We charter deep-diving equipment to research ships. We need a tethered, remotely operated vehicle for sampling and survey on the deep sea floor, four a year, with spares that our crews can share between ships.

1. It works in sea water to 4000 m, with its electrical equipment sealed to IP68.
2. It uses our 21 mm tether: 3000 V three-phase, a second 3000 V pair, and optical fibres. The rated load on board is 66 kW in total.
3. It weighs at most 5.5 t in air, and hangs from one point under launch loads of 1.8 times its weight.
4. Stowed, without the tether, it fits 4.2 m long, 2.8 m wide and 3.3 m high.
5. It makes 1 knot through the water ahead, astern or sideways without turning.
6. It has two arms. One reaches 1.6 m and lifts 80 kg there; the other reaches 1.8 m and lifts 110 kg. Both grip objects up to 90 mm, and our tools' T handles (18 mm bar, 14 mm stem).
7. It carries at least eight sediment cores, two insulated 3 litre containers and a suction sampler.
8. Its weight in water can be changed by 60 kg during a dive.
9. Pilot and scientist each aim their own camera, from level to straight down.
10. Science equipment is exchanged between cruises within one working day.
11. Any propulsion unit can be replaced at sea without removing buoyancy.
12. If the link fails, the vehicle stops driving and the arms keep hold of their loads.
13. We aim to pay €2.8 million per vehicle, without ship equipment.

The builder is a subsea fabrication and machining shop. It has two qualified aluminium welders, and €50,000 for new patterns and moulds.

## Design

**What 4000 m and 66 kW allow**

The sea presses with 1025 × 9.81 × 4000 = 40 MPa. Every air space needs a thick wall, so I keep air only in electronics, lamps and ballast spheres, and fill the other housings with oil at 0.35 bar over the sea.

Electric thrusters would avoid pump losses, but each needs a drive of its own, and arms of this strength want oil anyway. One hydraulic plant serves both. A 56 kW motor and a 10 kVA transformer use up the 66 kW. The motor turns a tandem pump at 1800 rpm: 100 cc gives 180 l/min for propulsion and 28 cc gives 50 l/min for tools, at up to 207 bar. Full flow at full pressure would ask 230 / 60 × 20.7 = 79 kW, so the pump limits itself to the motor's power.

**Three layers, with the lift above the weight**

Foam lies on top, machinery in an open frame below it, and science equipment in a sled at the bottom. Foam along the sides would lower the vehicle, but would close off the machinery and bring the centre of buoyancy down.

The nine modules and three blocks under the top frame hold 3.33 m³ at 0.47 g/cm³, and lift 3.33 × (1025 − 470) = 1.85 t. The heaviest module is 634 × 0.47 = 298 kg, and the joints leave room for the lifting tower and the tether mast. Two 34 litre titanium spheres take in or expel 70 kg of sea water.

The frame is welded 6061 tube, mostly 80 mm wide with 6 mm walls; steel would cost about three times the weight at the same section. Stock tube and laser-cut plate need no dies. Sled and frame are separate weldments, so the two welders can work side by side. Four M16 bolts in slots, over 6 mm shims, join them and absorb the difference between two weldments.

The load path is a shackle, a solid 80 mm tower, two cheeks, two posts and a solid beam under the deck, 160 mm wide and 120 mm high. The posts pass through windows in the deck and are welded to the beam itself: on the deck they would stand between the welds along the beam's edges, and bend the plate. At 1.8 × 4.76 t, or 84 kN, the tower carries 84,000 / (35 × 80) = 30 MPa beside its 45 mm cross hole.

**Seven thrusters from one pattern**

Two thrusters along and two across would leave only two working in each direction. Four at 45° all help. Three more work vertically: two at the sides, leaning 15°, and one aft, which also controls pitch.

A 45 cc motor gives 45 × 20.7 / 2π = 148 N m, or about 138 after losses. At 1070 rpm it takes 48 l/min, so the pump feeds only three at full speed. Four share 45 l/min each. With an estimated 1.7 kN per propeller at full speed, that makes 1.7 × 0.87 × 4 × 0.71 = 4.2 kN at most, and somewhat less when the pump's power limit acts. Broadside drag at 1 knot is about ½ × 1025 × 0.51² × 8 m² × 1.2 = 1.3 kN.

The shaft's collar runs between two thrust bearings, one for each direction. A PTFE seal faces the sea and a nitrile seal the oil. The propeller sits on a 1:10 taper with a key.

At 28 thrusters a year, milling the pedestal from solid wastes metal and time, while die casting is beyond the tooling money. It is sand cast in A356 with 1.5° draft, and its bearing seats are bored in one set-up. The propeller is sand cast too. The duct is rotomoulded polyethylene, 4 mm thick, with holes so that it floods. The motor's square flange can be turned to suit each position, so one spare thruster serves all seven places on any of the ships. The foot's bolts go in from the open side, so that a thruster can leave with the foam in place.

**Two arms, two heights**

The starboard arm stands on an outrigger at the sled's corner, with its shoulder 550 mm above the skids. On the frame's deck the shoulder would be at 950 mm, and the 1.64 m from shoulder to fingertips would cover 1.34 m of level floor instead of 1.55 m. The price is that this arm leaves with the sled. The port arm is longer and stands on the deck, over a solid 200 × 50 mm bearer.

Reach from the azimuth axis is 1.78 m and 2.04 m. I rate the arms at 90 and 122 kg, which gives these port loads:

- **Shoulder:** the worst case is the upper arm 44° down with the forearm level. The payload asks 1.2 kN × 1.63 m = 1.95 kN m, and the arm itself about 0.4. The 55 mm ram gives 49 kN × 56 mm = 2.7 kN m there, and 5.5 with the arm level.
- **Elbow:** 1.2 kN × 1.02 m = 1.2 kN m, against 1.9.
- **Wrist pitch:** 1.2 kN × 0.54 m = 640 N m, against 900. Yaw has the same torque and a shorter lever.
- **Azimuth:** it carries no weight on a level vehicle. Its 1100 N m pushes sideways with 540 N at full reach.
- **Roll:** 170 N m turns tools and valves.

The starboard shoulder has 41 kN × 56 mm = 2.3 kN m at the ends of its stroke. Its payload asks 1.3 there at most, with upper arm and forearm 32° down and the hand level.

Titanium throughout would cost more than the smaller load warrants. The side plates of the port upper arm and forearm are titanium, about half as stiff again as aluminium, because the payload moment there is up to 58% greater. The starboard ones are aluminium. Both sets are laser cut, then reamed in a jig and pocketed on the router. Pins carry joint torque into these plates, and the screws beside them only clamp.

Parallel links keep the jaw faces parallel up to 104 mm. The jaw cylinder pulls with 12.5 kN, and 12.5 / 2 × 20 / 70 = 1.8 kN reaches each finger before friction. Crossed V grooves hold the T handles.

**Samples where the arms can take them**

A fixed tray would leave the cores under the frame. The drawer slides out 600 mm with eight cores, two containers and the suction nozzle. Its 32 mm cylinder is relieved at 35 bar, so it pushes with 2.8 kN; the loaded tray, about 60 kg, needs about 0.3 kN on its polyethylene guides when fully out, where its overhang adds to the friction. A swing arm on the port side holds two more cores. Its 200 N m meets only drag and friction.

Two cameras have pan and tilt units. The main camera, 28 kg hung 177 mm from its tilt axis, needs 49 N m in air; the unit gives 80. Two fixed cameras help the pilot.

**Electronics, oil and lines**

Two titanium pods hold converters and fibre multiplexers in air. Their tubes are 278 mm outside and 198 mm inside, which puts 2 × 40 × 278² / (278² − 198²) = 162 MPa in the bore, against a yield of about 275 for grade 2. Plastic isolators, insulating bushes round the screws and a rubber liner keep them electrically apart from the aluminium. Valve packs and junction boxes are oil filled, so 15 mm flat lids are enough: 0.35 bar stresses the larger to 6.5 MPa, and PETG yields at about 50.

Motors, pumps, actuators, valves, cameras and sensors are bought. Thruster hoses to the stern pass through support rings beside the power unit. Nine quick couplings in the deck serve the sled and the starboard arm. The port arm's lines pass through a rotary union in its base, while the starboard arm's swing in a free loop.

**Order of assembly and service**

Sled and frame are welded and painted, then bolted together. The keel foam and plant go in, then the bench-tested pods, thrusters and cameras. The upper foam follows, then lamps, arms and lines. Oil filling, bleeding and trimming come last. For a sled change, the crew opens the couplings, the electrical plugs and the four bolts.

**Check against the brief**

1. **Depth and IP68:** to be tested. The pod's connector cap is the weak spot. Bending gives 1.24 × 40 × (100/65)² = 117 MPa, and roughly twice that at the edge of the hole nearest its middle. That is about 235 against 275, so the threads' notches and repeated dives must be worked out before the pressure test, and the cap thickened if they ask for it.
2. **Tether and power:** 56 + 10 = 66 kW on ratings, but the motor's 56 kW is shaft power, and its losses come on top. Unless the buyer's 66 kW leaves these out, which is still to be asked, the pump's power limit must be set lower.
3. **Mass and lifting:** mass met, at 4.76 t; lifting to be proof tested. The launch load is 8.6 t on a 9.5 t shackle. If it all came in at the ends of the beam under the deck, that would bend to 42 kN × 520 mm / 384,000 mm³ = 57 MPa. A solid beam only as wide as the floor beams, 80 mm, would see 114 MPa, about the yield of 6061 beside a weld, and have no margin.
4. **Stowed size:** met, at 3.67 m long, 2.5 m wide with the hose loop, and 2.9 m high.
5. **Speed:** to be tested. Thrust exceeds the vehicle's estimated drag, but tether drag is not included.
6. **Arms:** reach, payload and jaw opening met by calculation. Friction alone holds only about 2 × 0.3 × 1.8 = 1.1 kN, so the heaviest loads need a handle; whether that suits the buyer is open. Lifting 122 kg at full reach may pitch the vehicle by about 12°, with buoyancy an estimated 0.4 m above the centre of mass. How much of this the vertical thrusters can counter has to be worked out.
7. **Samples:** met, with ten cores, two containers and the sampler.
8. **Weight change:** met, at 70 kg.
9. **Cameras:** aiming met; both tilt from above level to at least straight down. The view is not yet met: pointed straight down, the main camera hangs behind its pan axis and sees the deck, so its mount must move ahead of the bow. The upper one sees past the bow when panned aside.
10. **Sled exchange in a day:** to be tested, including the starboard arm's move to the next sled.
11. **Thruster exchange:** to be tested on deck.
12. **Link failure:** stopping to be tested; holding the loads not yet met. Valves centre, and lock valves in the arm valve pack shut off the arms' oil. But the spools of the servo valves on the arms always leak a little, and the jaws lose their grip once the pressure on both sides of the piston evens out. Before the arms carry a load, jaw cylinders and shoulder rams need leak-tight valves at their own ports that oil pressure holds open, and the arms' return must bypass the lock valves, so that without the link this pressure drains and the port valves shut; how far the vane actuators sag has to be measured. Still to be worked out are the oil way that opens the jaw's valves, through the unions of elbow, wrist and roll, the room for these valves at the jaw cylinder, and the bypass's way to the reservoir. The model has neither the valves nor the bypass, and they must come together: the bypass alone would let the arms sink.
13. **Price:** not costed, nor are the patterns and moulds against their €50,000. Both need quotes, and the welding hours for four vehicles a year an estimate. Stock tube, the shared thruster, its three simple patterns and moulds, and the aluminium starboard arm serve it.

Two more weak spots remain. The parts add up to an estimated 4.5 t and displace about 4.4 m³, so 4.76 t includes an allowance. If all of it is used, removing the six lead weights recovers only 6 × 36 = 216 kg, and more foam may be needed. The starboard hose loop is 1.2 m long, of which movement may take 1.1 m; that must be tried over the arm's full range.

design.py (build123d, millimetres) builds the pieces and their assembly, and ends with product, the parts list, where each made piece names the folder of its shop programs. Part 1 of 7:

FILE: design.py
"""Hydraulic science ROV for 4000 m: foam, machinery frame, tool sled, seven thrusters and two manipulators.
X runs forward from the sled's stern, Y to port, Z up from the skids."""
import functools
import math
from contextlib import contextmanager

from build123d import *


# ---- Materials and finishes
ALU, SHEET_ALU, CAST_ALU = "aluminium 6061-T6", "aluminium 5052-H32", "aluminium A356"  # the castings are heat treated to T6 before machining
STAINLESS, POM, BRONZE, LAMINATE = "stainless steel 316", "acetal (POM)", "phosphor bronze", "phenolic laminate"
TITANIUM = "titanium grade 2"
HARDENED = "stainless steel 420"
BARE, BRIGHT, BLACK, RUBBER = "#b9bbc0 paint", "stainless steel", "black plastic", "black rubber"
COAL, ANODISED, OLIVE, GREY, SLATE = "#1d1d20 paint", "#1d1d20 anodised", "#34332e anodised", "#4e4d4c titanium", "#403e44 titanium"
YELLOW, PALE, WHITE = "#e3cf2f plastic", "#e6e4cf plastic", "white plastic"

# ---- Vehicle
LENGTH, HALF = 2860, 900
SIDES = (-1, 1)  # starboard, port
TUBE_CORNER = 3
DRAIN = 9  # a tube that is welded shut has drains at the floor of its bore and vents at the roof, clear of what lies on it
DRAIN_LEVEL, DRAIN_UPRIGHT, DRAIN_LIP = 40, 11, 0.5  # from the ends of a level and of an upright tube, and a side hole's edge from floor or roof
PITCH = {3: 0.5, 4: 0.7, 5: 0.8, 6: 1, 8: 1.25, 10: 1.5, 12: 1.75, 16: 2, 20: 2.5}
CLEAR = {3: 3.4, 4: 4.5, 5: 5.5, 6: 6.6, 8: 9, 10: 11, 12: 13.5, 16: 17.5, 20: 22}
G_HALF, G_THREE_QUARTER = (20.955, 1.814), (26.441, 1.814)  # ISO 228 pipe threads: diameter, pitch
PRESS, PLAY, SLIP = 0.06, 0.08, 0.04  # on the shaft's diameter
EDGE_BREAK = 0.3  # on cut edges that hands and hoses meet; where the router doesn't cut it, it is filed and brushed before the coat
RIVET_NUTS = {8: (11, 14, 17), 10: (13, 16, 20)}  # hole, head, length as set
# Polyethylene shrinks 0.4% more than aluminium in cold water and as much again at 4000 m, and grows 0.5% in the sun. So a long strip is fast at its middle screw only,
# and slides in slots under flanged limiters at the others; its ends keep a gap
STRIP_TRAVEL, STRIP_GAP, STRIP_FLOAT = 0.009, 7, 0.3  # a slot's travel each way for each mm from the fast screw; the gap; the play under a flange
SHORT_LIMITER, LONG_LIMITER, RAIL_LIMITER = (8, 14, 6, 22, 1.5), (8, 14, 11, 22, 1.5), (10, 16, 11, 24, 1.5)  # screw, body, length under the rim, flange, its rim
CRUSH_D = 25  # welded sleeves keep the latch, gyro and light bar bolts from crushing their tubes

# ---- Tool sled
SLED_TUBE, SLED_WALL, SLED_TOP, SKID = 60, 5, 600, 15
SLED_Y = HALF - SLED_TUBE / 2
SLED_SPAN = 2 * (HALF - SLED_TUBE)
SLED_FLOOR, SLED_ROOF = SKID + SLED_TUBE, SLED_TOP - SLED_TUBE
SLED_POSTS = {30: (1,), 405: (-1,), 1220: (-1, 1), 2120: (-1,), 2405: (1,), 2700: (), 2830: ()}  # x: sides with gussets
SLED_BEAMS = (30, 1220, 2120, 2830)
SKID_SCREWS, END_SKID_SCREWS = (130, 780, 1430, 2080, 2730), (140, 840, 1540)
GUSSET, GUSSET_T = 65, 6
STRINGER_Y, LATCH_Y, LATCH_T = 424, 600, 15
LATCH_GAP, LATCH_SLOT = 6, (32, 20)  # a shim fills the gap, and the slot takes what two weldments differ by
RACK_X, RACK_H, RACK_FOOT, RACK_T, RACK_HOLE, RACK_PITCH = (270, 1120), 80, 45, 4, 36, 80
CHEEK_X, CHEEK_LEN, CHEEK_H, CHEEK_HOLES = 2085, 650, 140, (115, 205, 390, 465, 540)
CHEEK_BOLTS, CHEEK_WASHER = {2120: (195,), 2405: (105, 195)}, (36, 4)  # by the post that they pass; the welds of their sleeves are dressed flush
OUTRIGGER_Z, OUTRIGGER_T, OUTRIGGER_REACH, OUTRIGGER_HALF = 320, 20, 216, 122
KNEE_T, KNEE_LEN, KNEE_SPLAY, KNEE_SLOPE = 12, 170, 28, 44
HUNG_SCREWS = 40  # half the pitch of the two screws of a hanging instrument
DVL_X, SAMPLER_X, PUMP_X, CTD_X, CTD_Y, CTD_Z = 310, 1330, 1620, 170, -795, 250
OPTICS_Z = (130, 250)
CLIP_Z, CLIP_BORE, CLIP_BAND, CLIP_SCREW = 460, 36, (20, 2), 32  # the starboard arm's hoses are clipped to a post; the band's width and thickness

# ---- Drawer and swing arm
TRAY_X, TRAY_LEN, TRAY_HALF, TRAY_T, TRAY_Z, TRAY_RIM = 1780, 1090, 690, 10, 88, 62
GUIDE_Y, GUIDE_W, GUIDE_H, GUIDE_GROOVE, GUIDE_SCREW = 670, 60, 38, 21, 42
GUIDE_LIMITER = (10, 18, GUIDE_H, 28, 2)
RAM_Z, RAM_STROKE, RAM_X, RAM_FOOT, RAM_PAD = 200, 600, 1020, 45, 15
BUMPER, BUMPER_PITCH = (320, 50), 220
BUMPER_SCREWS = [((BUMPER[0] + s * BUMPER_PITCH) / 2, 0) for s in SIDES]
CORES = [(x, y) for x in (2480, 2600) for y in (130, 250, 370, 490)]
CANISTERS, NOZZLE_AT, NOZZLE_TAIL = [(2690, -330), (2690, -140)], (2480, -450), (-70, 0, 200)
SWING_AT, SWING_Z, SWING_T, SWING_POST, SWING_BOOM = (2915, 1030), (180, 480), 15, 50, 560

# ---- Machinery frame
BEAM_W, BEAM_H, FLOOR_H, WALL = 80, 140, 120, 6
DECK, DECK_T = SLED_TOP + BEAM_H, 15
POST, FRAME_TOP = 80, 1705
ROOF = FRAME_TOP - POST
FRAME_Y, SPAN = HALF - POST / 2, 2 * (HALF - POST)
FLOOR_BEAMS = (830, 2340)
POSTS, BOW_POST = (110, 1020, 1700), 2700
SPINE_Y, BRIDGE_X, BOW_RAIL_X = 300, 800, 2340
PAD_T, PAD_LEN, PAD_FOOT = 15, 320, (190, 670)  # the foot's middle from the corner post, and from the centre line
FENDER_H, FENDER_T, FENDER_Z, STRIP_T = 62, 20, (633, 703), 12
FENDER_SCREWS, END_FENDER_SCREWS = (180, 1010, 1850, 2680), (200, 900, 1600)
POST_SCREWS, TOP_STRIP_SCREWS = (100, 785), (130, 600, 1070, 1540)
LIFT_X, LIFT_Z, LIFT_T, LIFT_H = 1490, 2540, 20, 250  # over the centre of mass, for twice the weight in air
LIFT_HOLE, LIFT_EDGE, LIFT_BUSH = 45, 55, (35.5, 70, 4.5)  # the cross hole and its distance from the tower's top; the bushes' bore, flange and its height
SHACKLE, SHACKLE_EYE, SHACKLE_LEAN = (32, 35, 90, 162, 126), 70, 7.4  # bow, bolt, jaw, and length and width inside; at rest it lies aft on the foam
SHACKLE_NUT = (33, 3.5, 50, 20)  # thread, pitch, flats, height
RADIO_X = 1650
MAST_Z, MAST_LEAN, MAST_CAP, TETHER_BORE, GROMMET_D = 2560, 25, 130, 24, 30
STAY_T, STAY_H, STAY_SEAM = 10, 700, 10  # plates between the foam modules stay the lift tower and the tether mast
BEARER = (200, 50)  # under the port arm

# ---- Bow
BOW_TUBE, BAR_X, BAR_Z, KNEE_Z = 60, 3265, 2440, 1880
CHIN_SLOPE, BRACE_TUBE, BRACE_FOOT, BRACE_HEAD = 28, 40, (2700, 1085), (3265, 1925)
INNER_Y, BRIDGES = 360, ((2880, 1900), (3012, 2090))
BRIDGE_LEN, UPPER_PAN, PILOT_Y = 190, 135, 65
LAMP_Y, LAMP_DROP, LAMP_D, LAMP_TILT, YOKE_T, YOKE_W = (-610, -235, 235, 610), 240, 170, 20, 5, 50
HOOP_D, HOOP_WALL, HOOP_HALF, HOOP_RISE, HOOP_R = 30, 3, 330, 210, 100
FLASHER_Y, SONAR_Y = -490, -440
BRACKET_X, BRACKET_Z, BRACKET_T, BRACKET_LEGS = 2825, 2295, 10, (155, 350)
BEACON_U, CHIN_LAMPS, BRACE_LAMP, POST_LAMP = 250, (260, 410), 890, 160
GUARD_HALF, GUARD_Z, GUARD_W = 300, 1450, 55
GYRO_Z, GYRO_D, GYRO_SCREWS, GYRO_BANDS = 1255, 112, (1285, 1475), (80, 106, 192)
BOW_GUSSET, BOW_GUSSET_X = (170, 180), 2680
BUNDLE_X, BUNDLE_PITCH, POST_TIES, BRACE_TIES, TIE = 2683, (15, 13), (850, 900), (230, 430), (7.6, 1.5)  # the lamps' leads climb the post and the brace

# ---- Buoyancy
FOAM_H, FOAM_R, FOAM_DENSITY = 740, 20, 0.47  # with its skin
FOAM_AFT, FOAM_BOW, FOAM_NECK, FOAM_SEAM, FOAM_BEVEL, FOAM_END_BEVEL = 40, 2900, 380, 5, (150, 80), 105
WELL_D, RAIL_ROD_Y, PAD_ROD = 520, 640, (260, 245)
PAD_ROD_Y = SPAN / 2 - PAD_ROD[1]
KEEL, KEEL_X, MAST_ROOM = (360, 760, 380), {"waist": (1245,), "bow": (1775, 2145)}, 85  # blocks under the top frame
# Each module's ends, and its tie rods to port
MODULES = {"quarter": (FOAM_AFT, 1738, [(POSTS[0] + POST / 2 + PAD_ROD[0], PAD_ROD_Y), (POSTS[1], RAIL_ROD_Y)]),
           "shoulder": (2325, FOAM_BOW, [(BOW_POST - POST / 2 - PAD_ROD[0], PAD_ROD_Y), (BOW_POST, RAIL_ROD_Y)]),
           "stern": (FOAM_AFT, POSTS[1] - STAY_SEAM, [(230, SPINE_Y), (800, SPINE_Y)]),
           "waist": (POSTS[1] + STAY_SEAM, 2 * KEEL_X["waist"][0] - POSTS[1] - STAY_SEAM, [(x, SPINE_Y) for x in KEEL_X["waist"]]),
           "bow": (LIFT_X + STAY_SEAM, 2320, [(x, SPINE_Y) for x in KEEL_X["bow"]]),
           "stem": (2325, FOAM_BOW, [(2400, SPINE_Y), (2570, SPINE_Y)])}
ROD_WASHER, NUT_ROOM = (90, 8), (32, 24)
INSERT_LEN = 36
TIE_ROD, KEEL_ROD, ROD_TOP, ROD_BOSS = 875, 1265, 770, 50
RUB_X, RUB_Z, RUB_H, RUB_SCREWS = 25, 2260, 70, (225, 605, 925, 1255, 1570, 2420, 2710)

# ---- Thrusters: Z runs from the motor's face to the propeller, and the foot lies toward -Y
FOOT, FOOT_T, FOOT_MID, FOOT_HALF = 240, 20, 45, 48
FOOT_HOLES, FOOT_HOLES_Z, FOOT_SEAT = (62, 46), 27, (11.5, 10)  # the bolts go in from the open side, onto a milled seat that ends at the leg with this radius
DUCT_Z, DUCT_LEN, DUCT_D, DUCT_TAIL, DUCT_THROAT, DUCT_BELL, DUCT_WALL = 105, 190, 470, 452, 388, 54, 4
DUCT_SCREW_R, DUCT_SCREW_ANGLES = 221, (30, 150, 256, 284)
DUCT_VENTS = (434, 6)  # their circle and size
HOUSING, HOUSING_LEN, PARTING, MOTOR_SCREWS, RETAINER_PCD = 110, 122, 88, 80, 74
SPIGOT, SPIGOT_LEN, REAR_BORE, FRONT_BORE, SEAL_BORE = 80, 12, 62, 52, 60
REAR_SEAT, FRONT_SEAT, OIL_GALLERY = REAR_BORE - 0.02, FRONT_BORE - 0.02, 72  # the seats are M6
REAR_THRUST, FRONT_THRUST = (70, 14), (60, 13)  # the thrust parts of the NKX 50 and 40, DIN 5429: they stand free in the oil gallery, and bear on the sleeve and on its floor
BEARING_Z, COLLAR_D = (14, 49, 58, 90, 110, 112), 63  # where rear bearing, collar, front bearing, needle bearing, shoulder and seals begin
REAR_RACE, FRONT_RACE, JOURNAL_GRIP = (50, 45, 25), (40, 35, 20), 0.01  # the inner rings' raceway, bore and width; the journals are ground to k5
SHOULDER_BORE, MOTOR_RING_SEAT, RETAINER_RING_SEAT = 44, 2.4, 1.6
RETAINER_RELIEF = 0.4  # its spigot ends short of the bore's floor, so that only the flange seats and squeezes the O-ring
OIL_PORT, OIL_PORT_X, OIL_WAY, FLAT_Z = (9.73, 0.907), 55, 7, 64  # G 1/8 on a milled flat, either side of the collar
SHAFT_D, HUB_Z, HUB_LEN, HUB_D, PROP_D = 30, 140, 72, 64, 380
TAPER, TAPER_LEN = 0.1, 70  # the hub sits on a 1:10 taper that begins at SHAFT_D
SPLINE, SPLINE_Z = (6, 21, 25, 5), (15, 45)  # ISO 14: teeth, minor, major, width
SPLINE_FIT = (0.03, 0.35, 0.05)  # the motor shaft's sliding fit f7, a11, d10 on minor, major and width
KEY, NUT_PITCH = (50, 8, 7, 4), 1.5  # DIN 6885 A: length, width, height, and depth in the shaft at its middle; it lies parallel to the axis
KEY_FLOOR = (SHAFT_D - TAPER * HUB_LEN / 2) / 2 - KEY[3]
KEYWAY_TOP = KEY_FLOOR + KEY[2] + 0.3
BLADE = ((24, 62, 56, 18), (60, 92, 40, 15), (110, 138, 26, 10), (160, 158, 19, 7), (196, 150, 16, 6))  # radius, chord, pitch angle, thickness
SIDE_THRUSTER, CANT, AFT_THRUSTER_Z = (2020, 687, 1849), 15, 1600
CANT_PAD, CANT_CHEEK = (130, 130), 45

# ---- Manipulators: X points along each link and Y along its pitch axis
BASE_PINS, BASE_PIN = [(s * 60, 0) for s in SIDES], (16, 14)  # they locate an arm and carry its azimuth torque
PIN_PLAY = 0.1  # the pins of turret, elbow and wrist carry too much for a diamond's lands: they are round, with play for what their pitch and the holes' differ by
BASE_LAND, PALM_LAND = 4, 3.5  # the lands of the diamond pins: they take up 0.18 and 0.12 of pitch either way, and bear 165 and 130 MPa at stall
BASE_PORTS, BASE_PORT_Z, BASE_THREAD = (145, 165, 185, 205), 12, (10, 1)  # the headings of pressure, return, signals and compensation on the flange's rim
BASE_D, BASE_SCREWS, TURRET_D, TURRET_H, TURRET_HALF = 180, 78, 165, 215, 34
SHOULDER, RAM_PIN, TURRET_LUG = (135, 210), (187, 110), 145
CHEEK_T, CHEEK_SCREWS, CHEEK_PINS, CHEEK_PIN_D = 15, [(94, z) for z in (58, 106, 154)], [(128, z) for z in (68, 160)], 20
UPPER_HALF, UPPER_T, HUB_R, ELBOW_R, POCKET = 51, 15, 65, 70, 4
SHOULDER_PIN, BUSH_D, RAM_PIN_D, CLIP_ROOM = 40, 46, 30, (42, 3.6)
BUSH_PLAY = 0.2  # a laminate bush is bored over size: pressing closes it by 0.06 and water by as much again, which leaves the pin 0.16 at least
PIN_CAP, PIN_SCREWS, CAP_KEYS = (76, 6), [(0, s * 10) for s in SIDES], [(s * 30, 0) for s in SIDES]
ELBOW_PINS, WRIST_PINS = (12, 29), (10, 24)  # diameter and radius of the two pins that carry the torque at each end of a shaft
SPINE_START, SPINE_LEN, SPINE_T, SPINE_SCREWS = 95, 500, 20, (30, 175, 325, 470)
HOOD, HOOD_HALF, HOOD_FLANGE = (110, 260, 48), 35, 8  # start on the spine, length, height
ELBOW_SCREWS, TANG, TANG_HALF, FORE_T, TANG_SCREWS = 36, 137, 38, 12, [(90, -26), (90, 26), (124, 0)]
TANG_PINS, TANG_PIN_D, ROLL_PINS, ROLL_PIN_D = [(121, s * 27) for s in SIDES], 16, [(66, s * 30) for s in SIDES], 10  # pins carry the torque, and the screws only clamp
FEED_HOLE, WRIST_FEED = 16, 85  # a line leaves a link by a hole in its left plate, and turns into the end of the next shaft; the hole's distance from the pitch axis
WEB_LEN, WEB_T, WEB_SCREWS = 230, 20, (25, 115, 205)  # thick enough for its countersinks to lie inside the plates' edges
WRIST, WRIST_R, WRIST_SCREWS, WRIST_SPIGOT = 135, 55, 30, 20
ROLL_X, ROLL_SCREWS, ROLL_FACE = (56, 100, 190), [(80, y) for y in (-20, 20)], 199
JAW_SCREWS, PALM_HALF, PALM_T, PALM_X, JAW_NOSE = 56, 20, 10, 227, (238, 48)  # the nose's end and half its height
PALM_SCREWS, PALM_PINS, PALM_PIN_D = [(PALM_X, s * 13) for s in SIDES], [(PALM_X, s * 39) for s in SIDES], 10  # dowels carry grip and payload, 4.5 kN each at most, and the screws only clamp
FINGER_AT, IDLER_OFF, LINK, LINK_R, FINGER_T = (280, 32), (-10, 28), 70, 12, 20  # the driven link's pivot, and the outer link's from there
FINGER_SHUT, FINGER_OPEN, FINGER_PIN, FINGER_HUB, JAW_PIN, GRIP = -14, 44, 12, 16, 12, 120  # the links' angle and swing
JAW_LEN, JAW_W, JAW_TIP, JAW_TAPER, JAW_FORK = 88, 40, (14, 26), 45, 14  # from the inner pin; the tip's thickness and width
BAR_GROOVE, STEM_GROOVE, TEETH, TOOTH = (34, 9.7), 7.2, range(48, 85, 4), 1.5  # V grooves for a T handle's 18 mm bar and 14 mm stem
ROLL_CAP_PCD, ROLL_BACK_PCD, SCALLOP, ROLL_GROOVES = 122, 108, (11, 10), range(122, 159, 12)
# link lengths, the spine's lean, the forearm's crook, and the pose: azimuth, then each link's angle above the level
STARBOARD = dict(payload=90, bore=50, upper=690, fore=380, lean=0, crook=45, pose=(45, 68, -63, -90), motor=132, roll=0, jaw=30,
                 lug=(440, -60), feed=(585, 0), azimuth=(-225, 45), shoulder=(-32, 88), elbow=(-135, 0), wrist=(-110, 70))
PORT = dict(payload=122, bore=55, upper=850, fore=480, lean=8, crook=0, pose=(12, 67, -86, -73), motor=112, roll=75, jaw=3,
            lug=(443, 33), feed=(755, 38), azimuth=(-195, 45), shoulder=(-44, 76), elbow=(-155, 115), wrist=(-90, 90))
PORT_BASE = (2700, 620)

# ---- Cameras
PAN_AT, PAN_SCREWS, TILT_Z, TILT_HALF, CRADLE_T, CRADLE_RISE, CRADLE_W = (2670, 0, 1350), 70, 140, 65, 5, 80, 100  # tilted right down, the main camera's back pans clear of its shelf

# ---- Pressure housings and boxes
POD_X, POD_Y, POD_Z, POD_LEN, POD_D, POD_BORE = 1405, 600, 1425, 480, 280, 198
CAP_D, CAP_T, CAP_SPIGOT, CAP_PCD, FLANGE_PCD, HANGER_T, HANGER_HALF = 330, 40, 25, 240, 306, 15, 175
TUBE_D, ISOLATOR_T, LINER_D, FIBRE_PORT = POD_D - 2, 5, 290, (0, 10)
TOP_HAT, POD_WASHER = (11, 44, 18, 3), (16, 8.4, 1.6)  # an insulating bush's hole, length, flange and its height; the washer on it
PORTS = [(70 * math.cos(math.radians(a)), 70 * math.sin(math.radians(a))) for a in range(0, 181, 36)]
CHASSIS, CHASSIS_DROP, CHASSIS_FLANGE, CHASSIS_HOLE, BULKHEAD_T = (400, 150, 5), 28, 34, 24, 25
BOARD, BOARD_HOLES, STANDOFF = (140, 100, 1.6), (130, 90), 12
INLET_PLUG, BUS_PLUG, SENSOR_PLUG = (-62, 14), (-63, -9.75), (63, 0.25)
STATION_PLUGS = [(22 * k, s * 44) for s in SIDES for k in range(-2, 3)]
MANIFOLD, GALLERY_Y, GALLERY_LEN, STATIONS = (520, 220, 60), 28, 286, [-188 + 36 * k for k in range(7)]
SERVICE_Y, SERVICE_BORE, RISER_D = 56, 14, 12  # 48 l/min to a thruster runs at 7 m/s at most
PACK_FEET, BANK, BANK_X, BANK_SCREWS, PACK_BOARD_X = (490, 170), (252, 140, 42), -80, [(36 * k - 90, s * 58) for k in range(6) for s in SIDES], 135
PORT_Z, ADAPTOR, NIPPLE, CONNECTOR, CONNECTOR_STUD, CONVERTER = 26, 40, 34, 75, 14, (130, 220, 85)
PACK_COVER, BOX_COVER, COVER_RIM, WALL_H, LID_T = (460, 220), (400, 310), 22, 75, 15  # 0.35 bar stresses the larger lid to 6.5 MPa
COVER_EDGE, COVER_R, CLAMP_T, CORD, GROOVE = 8, 28, 6, 3, (17, 4, 2.3)  # the groove's middle from the edge, its width and its depth
PACK_FILLER_Y, BOX_FILLER, PACK_BLEED, BOX_BLEED_X = 50, (120, 100), (170, 0), 45  # where a compensator's oil comes in, and where the air goes out
BOX_X, BOX_Y, BOX_Z, BOX_PLATE = 2135, 700, 1100, (420, 520)
BOX_STRAP, BOX_STRAP_X = (70, 200), 2010
BOX_BOARD, BOX_PORTS = (0, 72), [(x, y) for y in (-45, -100) for x in (-140, -84, -28, 28, 84, 140)]
TERMINALS, TERMINALS_Y, TERMINAL_SCREWS = (310, 36, 30), -6, [(s * 164, 0) for s in SIDES]

# ---- Deck plan: x, y and heading of each unit, and the pitch of its four screws
PACKS = ((430, -690, 0), (2190, 70, 90), (2500, -430, 90))  # sled tools, thrusters, arms
HPU_AT, HPU_FEET, HPU_Z = (1250, 0), (560, 340), 220
PUMP_SCREWS, PUMP_HOLE, PUMP_SPIGOT = 114.5, 14.3, (127, 12.7)  # SAE J744 size C, four bolts
TRANSFORMER_AT, TRANSFORMER_FEET = (590, 590), (660, 300)
RESERVOIRS, RESERVOIR_FEET = [(1660, s * POD_Y) for s in SIDES], (310, 310)
SPHERES, SPHERE_FEET = [(1170, s * 450) for s in SIDES], (290, 290)
COMPENSATORS, CAN_FEET = [(1145, -788), (1145, 788), (860, -530), (2400, 760)], 130  # starboard box, arms, sled pack, port box
LARGE_COMPENSATORS, LARGE_CAN_FEET = [(775, s * 295) for s in SIDES], (180, 180)  # pump motor, transformer
COUPLINGS, COUPLING_THREAD, COUPLING = [(1925 + 42 * k, -785) for k in range(9)], (20, 1.5), (75, 40)  # to the sled; length below and above its seat
FILTERS, BALLAST_PUMP_AT, BALLAST_PUMP_FEET = [(2010, s * 450) for s in SIDES], (2450, 330), (150, 260)
BALLAST, BALLAST_FEET = [(165, -330, 90), (165, 0, 90), (165, 330, 90), (430, -420, 0), (430, -285, 0), (430, 320, 0)], 200
USED_STATIONS, EARTHS = ((4, 5, 6), range(7), (0, 3, 6)), [(920, 300), (920, 370)]
HOSE_RINGS, RING_Y, RING_Z, RING_BORE = (1040, 1380, 1700), 205, 78, 90  # either side of the power unit
ANODES, DECK_LAMP = [(x, s * y) for x, y in ((1000, 700), (2500, 100)) for s in SIDES], (1340, -785)
DECK_VENTS = [(2560, s * 780) for s in SIDES]  # the bow bay has no window to let the air out from under the deck
WINDOWS = [(1250, 0, 460, 260), (1900, 0, 260, 380), (2180, 500, 180, 260), (2180, -410, 160, 180), (590, 590, 520, 220), (430, -690, 380, 110),
           (1170, 450, 200, 200), (1170, -450, 200, 200), (1560, 600, 150, 220), (1560, -600, 150, 220),
           *[(LIFT_X, s * SPINE_Y, 200, 140) for s in SIDES]]  # the last two let the lift posts through to their beam, with room to weld them, and drain past its edges


# =====================================================================================================================
# Features
# =====================================================================================================================
X, Y, Z = Vector(1, 0, 0), Vector(0, 1, 0), Vector(0, 0, 1)
PIECES, FEATURES, _features = {}, {}, []


def sin(angle):
    return math.sin(math.radians(angle))


def cos(angle):
    return math.cos(math.radians(angle))


def tan(angle):
    return math.tan(math.radians(angle))


def polar(r, angle, centre=(0, 0)):
    return centre[0] + r * cos(angle), centre[1] + r * sin(angle)


def turned_by(point, angle):
    return polar(math.hypot(*point), math.degrees(math.atan2(point[1], point[0])) + angle)


def corners(a, b=None, centre=(0, 0)):
    return [(centre[0] + i * a / 2, centre[1] + j * (a if b is None else b) / 2) for i in SIDES for j in SIDES]


def corners_round(x0, x1, y0, y1):
    return [(x0, y0), (x1, y0), (x1, y1), (x0, y1)]


def ring(pcd, count, start=0):
    return [polar(pcd / 2, start + 360 * k / count) for k in range(count)]


def on_z(points, z):
    return [(x, y, z) for x, y in points]


def on_y(points, y):
    return [(x, y, z) for x, z in points]


def on_x(points, x):
    return [(x, y, z) for y, z in points]


def piece(entry):
    """Enters a piece in the parts list under its function's name, and keeps its features for the shop's programs."""
    def enter(function):
        name = function.__name__[5:].replace("_", " ").capitalize()

        @functools.cache
        @functools.wraps(function)
        def make():
            _features.clear()
            shape = function()
            FEATURES[name] = list(_features)
            threads = [f["thread"] for f in _features if "thread" in f]
            PIECES[name] = {"folder": function.__name__[5:], **entry} if "bought" not in entry else {**entry, **({"threads": threads} if threads else {})}
            return shape
        make.piece = name
        return make
    return enter


def made(material, finish):
    return piece({"material": material, "finish": finish})


def bought(name, finish, grams, material=ALU):
    return piece({"bought": name, "material": material, "finish": finish, "grams": grams})


def block(x0, x1, y0, y1, z0, z1, radius=0, mode=Mode.ADD):
    with BuildSketch(Plane.XY.offset(z0)) as plan:
        with Locations(((x0 + x1) / 2, (y0 + y1) / 2)):
            RectangleRounded(abs(x1 - x0), abs(y1 - y0), radius) if radius else Rectangle(abs(x1 - x0), abs(y1 - y0))
    extrude(plan.sketch, amount=z1 - z0, mode=mode)


def rods(points, way, d, length, mode=Mode.ADD):
    with Locations(*[Plane(Vector(p), z_dir=way) for p in points]):
        Cylinder(d / 2, length, align=(Align.CENTER, Align.CENTER, Align.MIN), mode=mode)


def rod(start, way, d, length, mode=Mode.ADD):
    rods([start], way, d, length, mode)


def drill(points, way, d, depth, blind=False, **words):
    """Holes that begin at the points. words: tap, ream, bore, ground, flat, pointed (the drill's cone is drawn), or sink (the size of a countersunk screw)."""
    rods(points, way, d, depth, Mode.SUBTRACT)
    if words.get("pointed"):
        with Locations(*[Plane(Vector(p) + way * depth, z_dir=way) for p in points]):
            Cone(d / 2, 0, d / 2 / tan(59), align=(Align.CENTER, Align.CENTER, Align.MIN), mode=Mode.SUBTRACT)
    if sink := words.get("sink"):
        with Locations(*[Plane(Vector(p), z_dir=way) for p in points]):
            Cone(1.12 * sink, d / 2, 1.12 * sink - d / 2, align=(Align.CENTER, Align.CENTER, Align.MIN), mode=Mode.SUBTRACT)
    for p in points:
        hole = dict(kind="hole", at=Vector(p), way=way, d=d, depth=depth, blind=blind, **words)
        if "tap" in words:
            hole["thread"] = {"male": False, "d": d, "pitch": words["tap"], "from": list(Vector(p)), "to": list(Vector(p) + way * depth)}
        _features.append(hole)


def core_hole(d, pitch):
    """The stock drill for a thread."""
    return round(d - pitch + 0.01, 1) if d - pitch < 13 else round(2 * (d - pitch)) / 2


def tap(points, way, d, depth, blind=False, pitch=None):
    """Tapped holes; a blind one is drilled three pitches deeper than its thread."""
    pitch = pitch or PITCH[d]
    if blind:
        rods(points, way, core_hole(d, pitch), depth + 3 * pitch, Mode.SUBTRACT)
    drill(points, way, d, depth, blind, tap=pitch)


def rivet_seats(points, way, d, wall):
    """Countersunk holes for rivet nuts: a tube's wall is too thin to tap."""
    hole, head, _ = RIVET_NUTS[d]
    drill(points, way, hole, wall, sink=head / 2.24)


def stud(start, way, d, length, pitch=None):
    rod(start, way, d, length)
    _features.append({"kind": "stud", "thread": {"male": True, "d": d, "pitch": pitch or PITCH[d], "from": list(Vector(start)), "to": list(Vector(start) + way * length)}})


def locating_pins(points, way, d, length, slip, land):
    """A round pin at the first point and a diamond pin at the second, relieved along the line between them: both go in, though their pitch differs from that of the holes."""
    first, second = map(Vector, points)
    radius, waist = (d - PLAY) / 2, 3 * d / 8
    tip = math.sqrt(radius ** 2 - (land / 2) ** 2) * waist / (waist - land / 2)
    rod(first, way, d - slip, length)
    with BuildSketch(Plane(second, x_dir=second - first, z_dir=way)) as diamond:
        Polygon((waist, 0), (0, tip), (-waist, 0), (0, -tip), align=None)
        Circle(radius, mode=Mode.INTERSECT)
    extrude(diamond.sketch, amount=length)


def turn(*profile, plane=Plane.XZ, mode=Mode.ADD):
    """A body of revolution from (diameter, z) corners."""
    with BuildSketch(plane) as section:
        Polygon(*[(d / 2, z) for d, z in profile], align=None)
    revolve(section.sketch, Axis(plane.origin, plane.y_dir), mode=mode)
    _features.append({"kind": "profile", "points": profile})


def sleeve(outer, bore, z0, z1, edge=0.5):
    """A ring, or a pin if it has no bore, with broken edges."""
    inside = [(bore + 2 * edge, z1), (bore, z1 - edge), (bore, z0 + edge), (bore + 2 * edge, z0)] if bore else [(0, z1), (0, z0)]
    turn((outer - 2 * edge, z0), (outer, z0 + edge), (outer, z1 - edge), (outer - 2 * edge, z1), *inside)


def belt(*circles, flip=1):
    """The face inside a belt laid anticlockwise round circles (x, y, r); a negative radius makes an inside corner."""
    circles = [(x, flip * y, r) for x, y, r in circles][::flip]
    spans = []
    for (x0, y0, r0), (x1, y1, r1) in zip(circles, circles[1:] + circles[:1]):
        heading = math.degrees(math.atan2(y1 - y0, x1 - x0) + math.asin((r0 - r1) / math.hypot(x1 - x0, y1 - y0)))
        spans.append((Vector(polar(r0, heading - 90, (x0, y0))), Vector(polar(r1, heading - 90, (x1, y1))), Vector(polar(1, heading))))
    edges = []
    for (start, end, way), (after, _, _) in zip(spans, spans[1:] + spans[:1]):
        edges.append(Edge.make_line(start, end))
        if (after - end).length > 1e-6:
            edges.append(Edge.make_tangent_arc(end, way, after))
    return Face(Wire(edges))


def rounded(points, radius):
    """A polygon with rounded corners."""
    face = Face(Wire.make_polygon(points))
    return face.fillet_2d(radius, face.vertices())


def plate(face, thickness):
    extrude(face, amount=thickness, dir=Z)


def pocket(face, top, depth):
    extrude(Pos(0, 0, top) * face, amount=depth, dir=-Z, mode=Mode.SUBTRACT)
    _features.append({"kind": "pocket", "face": face, "top": top, "depth": depth})


def break_edges():
    """Breaks the edges of a plate's outline, windows and pockets, on both faces."""
    bottom, *_, top = faces().filter_by(Plane.XY).sort_by(Axis.Z)
    _features.append({"kind": "blank", "face": bottom})
    chamfer(bottom.edges() + top.edges(), EDGE_BREAK)


def bar(length, w, h, wall=0, bevels=(0, 0), mitres=(0, 0), level=(), upright=(), bare=False):
    """Sawn stock along X, w wide and h high: a box tube if it has a wall. Its ends lean by the bevels with Z and by the mitres with Y.
    level, upright: the walls that drain and vent it. A level tube has both at each end; one that rises has the drain at its foot and the vent at its head.
    bare: its ends lie open to the hand, and their edges are broken."""
    with BuildSketch(Plane.YZ.offset(-2 * h)) as section:
        RectangleRounded(w, h, TUBE_CORNER) if wall else Rectangle(w, h)
        if wall:
            Rectangle(w - 2 * wall, h - 2 * wall, mode=Mode.SUBTRACT)
    extrude(section.sketch, amount=length + 4 * h)
    for x, keep, bevel, mitre in zip((0, length), (Keep.TOP, Keep.BOTTOM), bevels, mitres):
        split(bisect_by=Plane((x, 0, 0), z_dir=(1, -tan(mitre), -tan(bevel))), keep=keep)
    if bare:
        first, *_, last = faces().sort_by(Axis.X)
        chamfer(first.edges() + last.edges(), EDGE_BREAK)
    _features.append(dict(kind="bar", length=length, w=w, h=h, wall=wall, bevels=bevels, mitres=mitres))
    for out, side in zip(level, SIDES):
        z = out.Z * h / 2 if out.Z else side * (h / 2 - wall - DRAIN / 2 - DRAIN_LIP)
        drill([(x, out.Y * w / 2, z) for x in (DRAIN_LEVEL, length - DRAIN_LEVEL)], -out, DRAIN, wall)
    for out, side, end, bevel in zip(upright, SIDES, (0, length), bevels):
        x = end + tan(bevel) * out.Z * h / 2 - side * (DRAIN_UPRIGHT + abs(tan(bevel)) * wall)
        drill([(round(x), out.Y * w / 2, out.Z * h / 2)], -out, DRAIN, wall)


def sliding_seats(stations, y, top, bottom, limiter, fast=None):
    """Holes along X for flanged limiters: round at the fast stations, by default the one nearest the middle, and slots at the others.
    A sunk flange has a seat whose floor keeps the drill's point"""
    _, body, length, flange, _ = limiter
    middle = (stations[0] + stations[-1]) / 2
    fast = fast or [min(stations[::-1], key=lambda x: abs(x - middle))]
    for x in stations:
        travel = 0 if x in fast else math.ceil(STRIP_TRAVEL * max(abs(x - f) for f in fast))
        sunk = [(flange + 1, bottom + length + 0.5 / tan(59) - STRIP_FLOAT * bool(travel))] if bottom + length < top else []
        for width, floor in (*sunk, (body + 0.5, bottom)):
            with BuildSketch(Plane.XY.offset(floor)) as seat:
                with Locations((x, y)):
                    SlotOverall(width + 2 * travel, width) if travel else Circle(width / 2)
            extrude(seat.sketch, amount=top - floor, mode=Mode.SUBTRACT)
            if floor > bottom:
                extrude(seat.sketch, amount=-(width - body) / 2 / tan(59), taper=59, mode=Mode.SUBTRACT)
            _features.append({"kind": "seat", "at": (x, y), "width": width, "travel": travel, "floor": floor})


def strip(length, width, thickness, stations, limiter):
    with BuildPart() as part:
        bar(length, width, thickness)
        sliding_seats(stations, 0, thickness / 2, -thickness / 2, limiter)
    return part.part


def folded(width, length, thickness, legs):
    """Sheet on XY, `width` across Y, with legs folded up to the given heights at -Y and +Y; the inner radius is 1.5 thicknesses."""
    radius = 1.5 * thickness
    with BuildSketch(Plane.YZ.offset(-length / 2)) as section:
        with Locations((0, thickness / 2)):
            Rectangle(width, thickness)
        for side, leg in zip(SIDES, legs):
            if leg:
                with Locations((side * (width - thickness) / 2, leg / 2)):
                    Rectangle(thickness, leg)
        for side, leg in zip(SIDES, legs):
            for y, z, r in ((width / 2, 0, radius + thickness), (width / 2 - thickness, thickness, radius)) if leg else ():
                fillet(section.vertices().sort_by_distance((side * y, z, 0))[0], r)
    extrude(section.sketch, amount=length)
    _features.append(dict(kind="fold", width=width, length=length, thickness=thickness, legs=legs, radius=radius))


# =====================================================================================================================
# Standard parts. Screws are stainless A4-80; those that have no lock nut go in with medium thread locker, which is not drawn
# =====================================================================================================================
HEADS = {3: (5.5, 2.5), 5: (8.5, 4), 6: (10, 5), 8: (13, 6), 10: (16, 8), 12: (18, 10), 16: (24, 14)}  # head, key
BUTTONS = {6: (10.5, 3.3, 4), 8: (14, 4.4, 5), 10: (17.5, 5.5, 6)}
NUTS = {8: (13, 6.8, 9.5), 10: (16, 8.4, 11.4), 12: (18, 10.8, 14.4), 16: (24, 14.8, 19.6)}  # flats, hexagon, height with the insert
STANDARDS = {"Cap screw": "ISO4762", "Button screw": "ISO7380", "Sunk screw": "ISO10642", "Hex bolt": "ISO4017", "Lock nut": "ISO7040"}


def hexagon(flats, z0, z1, mode=Mode.ADD):
    with BuildSketch(Plane.XY.offset(z0)) as section:
        RegularPolygon(flats / 2, 6, major_radius=False)
    extrude(section.sketch, amount=z1 - z0, mode=mode)


@functools.cache
def make_fastener(kind, d, length=0):
    with BuildPart() as part:
        shank = [(0, -length), (d - 1.2, -length), (d, 0.6 - length)]
        if kind == "Cap screw":
            head, key = HEADS[d]
            turn(*shank, (d, 0), (head, 0), (head, 0.9 * d), (0.9 * head, d), (0, d))
            hexagon(key, 0.45 * d, d, Mode.SUBTRACT)
        elif kind == "Button screw":
            head, high, key = BUTTONS[d]
            turn(*shank, (d, 0), (head, 0), (head, 0.15 * high), (0.85 * head, 0.55 * high), (0.47 * head, high), (0, high))
            hexagon(key, 0.35 * high, high, Mode.SUBTRACT)
        elif kind == "Sunk screw":
            turn(*shank, (d, -0.62 * d), (2.24 * d, 0), (0, 0))
            hexagon(HEADS[d][1] * 0.8, -0.4 * d, 0, Mode.SUBTRACT)
        elif kind == "Hex bolt":
            turn(*shank, (d, 0), (0, 0))
            hexagon(NUTS[d][0], 0, 0.625 * d)
        else:
            flats, high, whole = NUTS[d]
            hexagon(flats, 0, high)
            turn((0, high), (0.94 * flats, high), (0.8 * flats, whole), (0, whole))
            rod((0, 0, 0), Z, d, whole, Mode.SUBTRACT)
    return part.part


def standard(name, material=STAINLESS, finish=BRIGHT):
    return piece({"bought": name, "material": material, "finish": finish})


def rivet_nut(d):
    """Drawn without the fold that setting raises behind the wall"""
    hole, head, length = RIVET_NUTS[d]
    neck = d + 1
    with BuildPart() as part:
        turn((neck, 0), (head, 0), (hole, (hole - head) / 2), (hole, -length), (0, -length), (0, neck - length), (neck, neck - length))
        tap([(0, 0, neck - length)], -Z, d, neck)
    return part.part


@bought("blind rivet nut M8, countersunk head, sheet 4-6.5, stainless A4", BRIGHT, 6, STAINLESS)
def make_small_rivet_nut():
    return rivet_nut(8)


@bought("blind rivet nut M10, countersunk head, sheet 4-6.5, stainless A4", BRIGHT, 9, STAINLESS)
def make_large_rivet_nut():
    return rivet_nut(10)


CIRCLIPS = {12: (1, 11.5, 1.1, 3.3, 1.8, 1.7, 3.3), 30: (1.5, 28.6, 1.6, 5, 3.5, 2, 5)}  # DIN 471: thickness, groove, its width, lug, back, plier hole, gap


def circlip(d):
    thickness, groove, _, lug, back, hole, gap = CIRCLIPS[d]
    inner, across = groove / 2, gap / 2 + hole
    with BuildPart() as part:
        with BuildSketch():
            with Locations((0, 0.2 * back)):
                Circle(inner + 0.8 * back)
            with Locations((0, -0.6 * inner)):
                Rectangle(gap + 4 * hole, inner + lug, align=(Align.CENTER, Align.MAX))
            Circle(inner + lug, mode=Mode.INTERSECT)
            Circle(inner, mode=Mode.SUBTRACT)
            Rectangle(gap, inner + 2 * lug, align=(Align.CENTER, Align.MAX), mode=Mode.SUBTRACT)
            with Locations(*[(s * across, -math.sqrt((inner + lug - hole) ** 2 - across ** 2)) for s in SIDES]):
                Circle(hole / 2, mode=Mode.SUBTRACT)
        extrude(amount=thickness)
    return part.part


def clip(name, grams):
    return piece({"bought": f"shaft circlip DIN 471 {name}, stainless", "material": "spring steel", "finish": BRIGHT, "grams": grams, "flexible": True})


@clip("12 x 1, groove 11.5 x 1.1", 0.5)
def make_small_circlip():
    return circlip(12)


@clip("30 x 1.5, groove 28.6 x 1.6", 3.3)
def make_large_circlip():
    return circlip(RAM_PIN_D)


def o_ring(bore, cord):
    with BuildPart() as part:
        Torus((bore + cord) / 2, cord / 2)
    return part.part


# =====================================================================================================================
# Buoyancy: the foam's maker casts and pressure-tests thin blocks, bonds them, machines each module, sets its inserts and laminates its skin
# Z starts at the frame's top. The tie rods' lock nuts are only run up, so that the foam can shrink at depth.
# The vehicle weighs 4.5 t and displaces 4.4 m3: it is neutral with the spheres about empty, or half full with one trim weight off, and each that comes off frees 36 kg for payload.
# Its centre of buoyancy lies 0.4 m over its centre of mass.
# =====================================================================================================================
AFT_THRUSTER_X = BRIDGE_X - POST / 2 - PAD_T - FOOT


def tie_rods(module, side):
    return [(x, s * y) for x, y in MODULES[module][2] for s in ([side] if side else SIDES)]

def foam_module(module, side=0):
    """What the side view and the cross-section have in common, with every edge rounded. Side 0 lies on the centre line."""
    x0, x1, _ = MODULES[module]
    (across, down), inner = FOAM_BEVEL, FOAM_NECK + FOAM_SEAM
    chin, slope = (BOW_FACE - 8, CHIN_SLOPE) if side else (BOW_FACE - 75, INNER_SLOPE)
    aft = [(x0 + FOAM_END_BEVEL, FOAM_H), (x0, FOAM_H - down)] if x0 == FOAM_AFT else [(x0, FOAM_H)]
    bow = [(chin, 0), (x1, (x1 - chin) * tan(slope)), (x1, FOAM_H - down), (x1 - FOAM_END_BEVEL, FOAM_H)] if x1 == FOAM_BOW else [(x1, 0), (x1, FOAM_H)]
    outboard = [(inner, 0), (HALF, 0), (HALF, FOAM_H - down), (HALF - across, FOAM_H), (inner, FOAM_H)]
    if module == "waist":
        outboard = corners_round(STAY_SEAM, FOAM_NECK, 0, FOAM_H)
    notches = {"stern": [POSTS[1]], "waist": [x0 - STAY_SEAM, x1 + STAY_SEAM], "bow": [LIFT_X]}.get(module, [])
    with BuildPart() as foam:
        with BuildSketch(Plane.XZ):
            Polygon((x0, 0), *bow, *aft, align=None)
        extrude(amount=HALF if side else FOAM_NECK, both=True)
        if side:
            with BuildSketch(Plane.YZ):
                Polygon(*[(side * y, z) for y, z in outboard][::side], align=None)
            extrude(amount=2 * LENGTH, mode=Mode.INTERSECT)
        for x in notches:
            block(x - MAST_ROOM, x + MAST_ROOM, -MAST_ROOM, MAST_ROOM, 0, FOAM_H, mode=Mode.SUBTRACT)
        edges = foam.edges()
        if module == "stern":
            rod((AFT_THRUSTER_X, 0, 0), Z, WELL_D, FOAM_H, Mode.SUBTRACT)
            edges = [e for e in foam.edges() if e.geom_type == GeomType.CIRCLE or abs(e.center().X - AFT_THRUSTER_X - WELL_D / 2) > 1]
        fillet(edges, FOAM_R)
        drill(on_z(tie_rods(module, side), 0), Z, CLEAR[16], FOAM_H)
        drill(on_z(tie_rods(module, side), 0), Z, *NUT_ROOM)
        if module in ("quarter", "shoulder"):
            tap([(x, side * HALF, RUB_Z - FRAME_TOP) for x in RUB_SCREWS if x0 < x < x1], -side * Y, 10, INSERT_LEN)
        if module == "bow":
            tap([(RADIO_X, 0, FOAM_H)], -Z, 10, INSERT_LEN)
    return foam.part


def syntactic(litres, finish=YELLOW):
    return bought(f"buoyancy module of bonded precast syntactic foam blocks with a glass-laminate skin, 4000 m, {FOAM_DENSITY} g/cm3, {litres} litres", finish,
                  round(1000 * litres * FOAM_DENSITY), "resin")


@syntactic(634)
def make_starboard_quarter_foam():
    return foam_module("quarter", -1)


@syntactic(634)
def make_port_quarter_foam():
    return foam_module("quarter", 1)


@syntactic(209)
def make_starboard_shoulder_foam():
    return foam_module("shoulder", -1)


@syntactic(209)
def make_port_shoulder_foam():
    return foam_module("shoulder", 1)


@syntactic(374)
def make_stern_foam():
    return foam_module("stern")


@syntactic(109)
def make_waist_foam():
    return foam_module("waist", 1)


@syntactic(450)
def make_bow_foam():
    return foam_module("bow")


@syntactic(289)
def make_stem_foam():
    return foam_module("stem")


KEEL_HOLES = [(0, s * SPINE_Y) for s in SIDES]


@syntactic(103, BLACK)
def make_keel_foam():
    with BuildPart() as foam:
        with Locations((0, 0, KEEL[2] / 2)):
            Box(*KEEL)
        fillet(foam.edges(), FOAM_R)
        drill(on_z(KEEL_HOLES, 0), Z, CLEAR[16], KEEL[2])
    return foam.part


@standard(f"ROD M16x{KEEL_ROD}")
def make_keel_rod():
    with BuildPart() as part:
        sleeve(16, 0, -KEEL_ROD, 0, 1)
    return part.part


@standard(f"ROD M16x{TIE_ROD}")
def make_tie_rod():
    with BuildPart() as part:
        sleeve(16, 0, -TIE_ROD, 0, 1)
    return part.part


@made(STAINLESS, BRIGHT)
def make_foam_washer():
    with BuildPart() as part:
        rod((0, 0, 0), Z, *ROD_WASHER)
        drill([(0, 0, ROD_WASHER[1])], -Z, CLEAR[16], ROD_WASHER[1])
    return part.part


RUB_STATIONS = [x - RUB_X for x in RUB_SCREWS]


@made("HDPE", BLACK)
def make_rub_rail():
    return strip(BRACKET_X - RUB_X - STRIP_GAP, RUB_H, FENDER_T, RUB_STATIONS, RAIL_LIMITER)


# =====================================================================================================================
# Thruster
# =====================================================================================================================
DUCT_SCREWS = [polar(DUCT_SCREW_R, a) for a in DUCT_SCREW_ANGLES]
FOOT_SCREWS, PAD_SCREWS = corners(*FOOT_HOLES, (0, FOOT_HOLES_Z)), corners(*FOOT_HOLES, (0, FOOT_HOLES_Z - FOOT_MID))
BOSS_Z, INSERT_HEAD, FOOT_STOCK = 76, 1.5, 5.5
BOSS_TOP, OIL_PORT_Z = DUCT_Z - INSERT_HEAD, sum(BEARING_Z[1:3]) / 2
SLEEVE_END, GALLERY_END = BEARING_Z[1] - REAR_THRUST[1], BEARING_Z[2] + FRONT_THRUST[1]
TAPER_D = SHAFT_D - TAPER * TAPER_LEN


def drafted(outline, z0, z1):
    """A part of the pedestal between z0 and z1, drawn 1.5 degrees both ways from the parting."""
    for z in (z0, z1):
        extrude(Pos(0, 0, PARTING) * outline, amount=abs(z - PARTING), dir=Z if z > PARTING else -Z, taper=1.5)


def pedestal_casting(stock=0):
    """Bearing housing, leg, foot and the two arms that carry the duct; stock lies on the faces that are machined."""
    with BuildPart() as casting:
        drafted(rounded([polar((HOUSING + 4) * cos(45), a) for a in (45, 135, 225, 315)], 16), -stock, BOSS_TOP - 2)
        with Locations((0, 0, BOSS_TOP - 2)):
            Cone(52, 45, HOUSING_LEN + stock - BOSS_TOP + 2, align=(Align.CENTER, Align.CENTER, Align.MIN))
        drafted(rounded([(-11, -FOOT + 8), (11, -FOOT + 8), (11, -45), (-11, -45)], 4), 14, BOSS_TOP - 5)
        drafted(rounded(corners_round(-FOOT_HALF, FOOT_HALF, -FOOT - FOOT_STOCK, FOOT_T - FOOT + 4), 3), -12, BOSS_TOP - 3)
        for angle in DUCT_SCREW_ANGLES[:2]:
            drafted(belt((*polar(50, angle), 9), (*polar(DUCT_SCREW_R, angle), 6)), BOSS_Z - 8, BOSS_TOP - 4)
        drafted(belt(*[(x, y, 11) for x, y in DUCT_SCREWS[2:]]), BOSS_Z - 8, BOSS_TOP - 4)
        for x, y in DUCT_SCREWS:
            drafted(Pos(x, y) * Face(Wire.make_circle(12)), BOSS_Z - 10, BOSS_TOP + stock)
    return casting.part


def duct_section():
    """An accelerating nozzle: flat nose for the inserts, bell mouth, parallel throat, and a diffuser."""
    outer, throat, tail = DUCT_D / 2, DUCT_THROAT / 2, DUCT_TAIL / 2
    with BuildSketch(Plane.XZ) as section:
        with BuildLine():
            Polyline((throat + 1, 115), (tail - 18, DUCT_LEN), (tail, DUCT_LEN), (outer, 0), (outer - 26, 0))
            ThreePointArc((outer - 26, 0), (throat + 3.8, 26), (throat, DUCT_BELL))
            Line((throat, DUCT_BELL), (throat + 1, 115))
        make_face()
        fillet([v for v in section.vertices() if round(v.Y) in (0, DUCT_LEN)], DUCT_WALL + 3)
    return section.sketch


@functools.cache
def duct_body():
    with BuildPart() as body:
        revolve(duct_section(), Axis.Z)
    return body.part


def duct():
    with BuildPart() as part:
        add(duct_body())
        revolve(offset(duct_section(), -DUCT_WALL, mode=Mode.PRIVATE), Axis.Z, mode=Mode.SUBTRACT)
        # Four holes in the nose stay open, and four are in the tail, so that the hollow floods and drains whether it stands or lies
        drill(on_z(DUCT_SCREWS + ring(2 * DUCT_SCREW_R, 4, 45), 0), Z, 9, DUCT_WALL)
        drill(on_z(ring(DUCT_VENTS[0], 4), DUCT_LEN), -Z, DUCT_VENTS[1], 2 * DUCT_WALL)
    return part.part


@made("HDPE", YELLOW)
def make_duct():
    return duct()


@piece({"material": "HDPE", "finish": PALE, "folder": "duct"})
def make_pale_duct():
    return duct()


@bought("blind rivet nut M6, flat head, sheet 3-5.5, stainless A4", BRIGHT, 4.7, STAINLESS)
def make_duct_insert():
    with BuildPart() as part:
        turn((7.2, INSERT_HEAD), (13, INSERT_HEAD), (13, 0), (9, 0), (9, -16.5), (0, -16.5), (0, -10), (7.2, -10))
        tap([(0, 0, -10)], -Z, 6, 6.5)
    return part.part


def blade_wire(radius, chord, angle, thick):
    """A lens with blunt edges, standing across X at its pitch angle."""
    plane = Plane((radius, 0, HUB_LEN / 2), x_dir=(0, cos(angle), sin(angle)), z_dir=X)
    a, b, c, d, top, bottom = [plane.from_local_coords(p) for p in ((-chord / 2, -2), (chord / 2, -2), (chord / 2, 2), (-chord / 2, 2), (0, thick / 2), (0, -thick / 2))]
    return Wire([Edge.make_three_point_arc(a, bottom, b), Edge.make_line(b, c), Edge.make_three_point_arc(c, top, d), Edge.make_line(d, a)])


@functools.cache
def blade():
    return Solid.make_loft([blade_wire(*row) for row in BLADE]) & Solid.make_cylinder(PROP_D / 2, 2 * HUB_LEN, Plane.XY.offset(-HUB_LEN / 2))


def propeller_casting(stock=0):
    with BuildPart() as casting:
        slope = 2 * tan(1.2)
        turn((0, -stock), (HUB_D + slope * (HUB_LEN + stock), -stock), (HUB_D - slope * stock, HUB_LEN + stock), (0, HUB_LEN + stock))
        with PolarLocations(0, 3):
            add(blade())
        hub, = casting.faces().filter_by(GeomType.CONE)
        fillet([e for e in hub.edges() if e.geom_type not in (GeomType.CIRCLE, GeomType.LINE)], 3)
    return casting.part


@made(CAST_ALU, "#8d9196 paint")
def make_propeller():
    """Its nut, at 80 N m, draws it onto the taper with 20 kN: that presses the bore with 20 MPa, and holds 185 N m without the key."""
    casting = propeller_casting()
    _features.clear()
    with BuildPart() as part:
        add(casting)
        turn((0, 0), (SHAFT_D, 0), (TAPER_D, TAPER_LEN), (TAPER_D, HUB_LEN), (0, HUB_LEN), plane=Plane.YZ, mode=Mode.SUBTRACT)
        block(0, KEYWAY_TOP, -KEY[1] / 2, KEY[1] / 2, 0, HUB_LEN, mode=Mode.SUBTRACT)
    return part.part


@made(CAST_ALU, COAL)
def make_pedestal():
    casting = pedestal_casting()
    *_, shoulder, seals = BEARING_Z
    lip = HOUSING_LEN - RETAINER_RING_SEAT
    with BuildPart() as part:
        add(casting)
        block(-60, 60, -FOOT - 20, -FOOT, -20, DUCT_Z, mode=Mode.SUBTRACT)
        turn((0, 0), (SPIGOT + 8, 0), (SPIGOT + 8, MOTOR_RING_SEAT), (SPIGOT, MOTOR_RING_SEAT), (SPIGOT, SLEEVE_END), (OIL_GALLERY, SLEEVE_END),
             (OIL_GALLERY, GALLERY_END), (FRONT_SEAT, GALLERY_END), (FRONT_SEAT, shoulder), (SHOULDER_BORE, shoulder), (SHOULDER_BORE, seals), (SEAL_BORE, seals), (SEAL_BORE, lip),
             (SEAL_BORE + 6, lip), (SEAL_BORE + 6, HOUSING_LEN), (0, HOUSING_LEN), mode=Mode.SUBTRACT)
        tap(on_z(corners(MOTOR_SCREWS), 0), Z, 12, 20, blind=True)
        tap(on_z(ring(RETAINER_PCD, 4, 45), HOUSING_LEN), -Z, 5, 14, blind=True)
        drill(on_z(DUCT_SCREWS, BOSS_Z - 10), Z, CLEAR[6], BOSS_TOP - BOSS_Z + 13)
        drill(on_y(FOOT_SCREWS, -FOOT), Y, CLEAR[12], FOOT_T + 5)
        for side in SIDES:
            block(side * FOOT_SEAT[0], side * 2 * FOOT_HALF, FOOT_T - FOOT, FOOT_T - FOOT + 2 * FOOT_SEAT[1] + 0.01, -20, FLAT_Z, FOOT_SEAT[1], Mode.SUBTRACT)
            block(side * OIL_PORT_X, side * HOUSING, -HOUSING, HOUSING, 0, FLAT_Z, mode=Mode.SUBTRACT)
            drill([(side * OIL_PORT_X, 0, OIL_PORT_Z)], -side * X, OIL_WAY, OIL_PORT_X - OIL_GALLERY / 2 + 1)
            tap([(side * OIL_PORT_X, 0, OIL_PORT_Z)], -side * X, OIL_PORT[0], 11, blind=True, pitch=OIL_PORT[1])
    return part.part


SHAFT_END = HUB_Z + HUB_LEN + 19
RACE_Z = (BEARING_Z[3] - FRONT_RACE[2], BEARING_Z[3])
REAR_STEP, TAPER_END = SPLINE_Z[0] + REAR_RACE[2], HUB_Z + TAPER_LEN - 1
GROUND_SEATS = [(REAR_RACE[1] + JOURNAL_GRIP, SPLINE_Z[0], REAR_STEP), (FRONT_RACE[1] + JOURNAL_GRIP, RACE_Z[0], BEARING_Z[5]), (SHAFT_D + PRESS, BEARING_Z[5], HUB_Z - PRESS / TAPER)]
GROUND_TAPER = [(SHAFT_D - TAPER * (z - HUB_Z), z) for z in (GROUND_SEATS[2][2], TAPER_END)]
SPLINE_BORE = [(SPLINE[1] + 1, SPLINE_Z[0]), (SPLINE[1], SPLINE_Z[0] + 0.5), (SPLINE[1], SPLINE_Z[1] + 6), (SPLINE[1] - 1, SPLINE_Z[1] + 6.5)]  # H7, with room for the broach's chips


def spline_section(fit=(0, 0, 0)):
    teeth, minor, major, width = SPLINE[0], *(size - play for size, play in zip(SPLINE[1:], fit))
    with BuildSketch(mode=Mode.PRIVATE) as section:
        with PolarLocations(major / 2, teeth):
            Rectangle(major - minor + width, width)
        Circle(minor / 2)
        Circle(major / 2, mode=Mode.INTERSECT)
    return section.sketch


@made(STAINLESS, BRIGHT)
def make_propeller_shaft():
    _, collar, front, _, _, seals = BEARING_Z
    (rear_d, start, _), (front_d, step, _), (seat_d, _, _) = GROUND_SEATS
    rear_pilot, front_pilot = REAR_RACE[0] - 0.1, FRONT_RACE[0] - 0.1  # they centre the bearings' shaft washers
    with BuildPart() as part:
        turn(SPLINE_BORE[0], (rear_d - 1, start), (rear_d, start + 0.5), (rear_d, REAR_STEP), (rear_pilot, REAR_STEP), (rear_pilot, collar),
             (COLLAR_D - 1, collar), (COLLAR_D, collar + 0.5), (COLLAR_D, front - 0.6), (COLLAR_D - 1, front - 0.1),
             (front_pilot, front - 0.1), (front_pilot, step), (front_d, step), (front_d, seals - 0.4), (front_d - 0.8, seals), (seat_d, seals), *GROUND_TAPER,
             (20, TAPER_END), (20, SHAFT_END - 1.2), (17.6, SHAFT_END), (0, SHAFT_END), (0, SPLINE_Z[1] + 7), (SPLINE[1] - 1, SPLINE_Z[1] + 7), *SPLINE_BORE[:0:-1])
        extrude(Pos(0, 0, start) * spline_section(), amount=SPLINE_Z[1] - start, mode=Mode.SUBTRACT)
        with BuildSketch(Plane.YZ.offset(KEY_FLOOR)):
            with Locations((0, HUB_Z + HUB_LEN / 2)):
                SlotOverall(KEY[0], KEY[1], rotation=90)
        extrude(amount=KEY[2], mode=Mode.SUBTRACT)
        tap([(0, 0, SHAFT_END)], -Z, 5, 14, blind=True)
    return part.part


SEAL_TRACK = (35, 0.4, 23)  # diameter, from, to


@made(STAINLESS, "chrome")
def make_seal_ring():
    """The seals' track is ground and hard chromed. The ring ends short of the hub, and takes none of the nut's load."""
    d, first, last = SEAL_TRACK
    with BuildPart() as part:
        turn((SHAFT_D + 0.8, 0), (d - 0.8, 0), (d, first), (d, last), (d - 1.6, last + 3), (SHAFT_D, last + 3), (SHAFT_D, 0.4))
    return part.part


@made(ALU, ANODISED)
def make_thrust_sleeve():
    """It seats the rear bearing, and passes the ahead thrust to the motor's spigot."""
    with BuildPart() as part:
        sleeve(SPIGOT - SLIP, REAR_SEAT, 0, SLEEVE_END - SPIGOT_LEN)
    return part.part
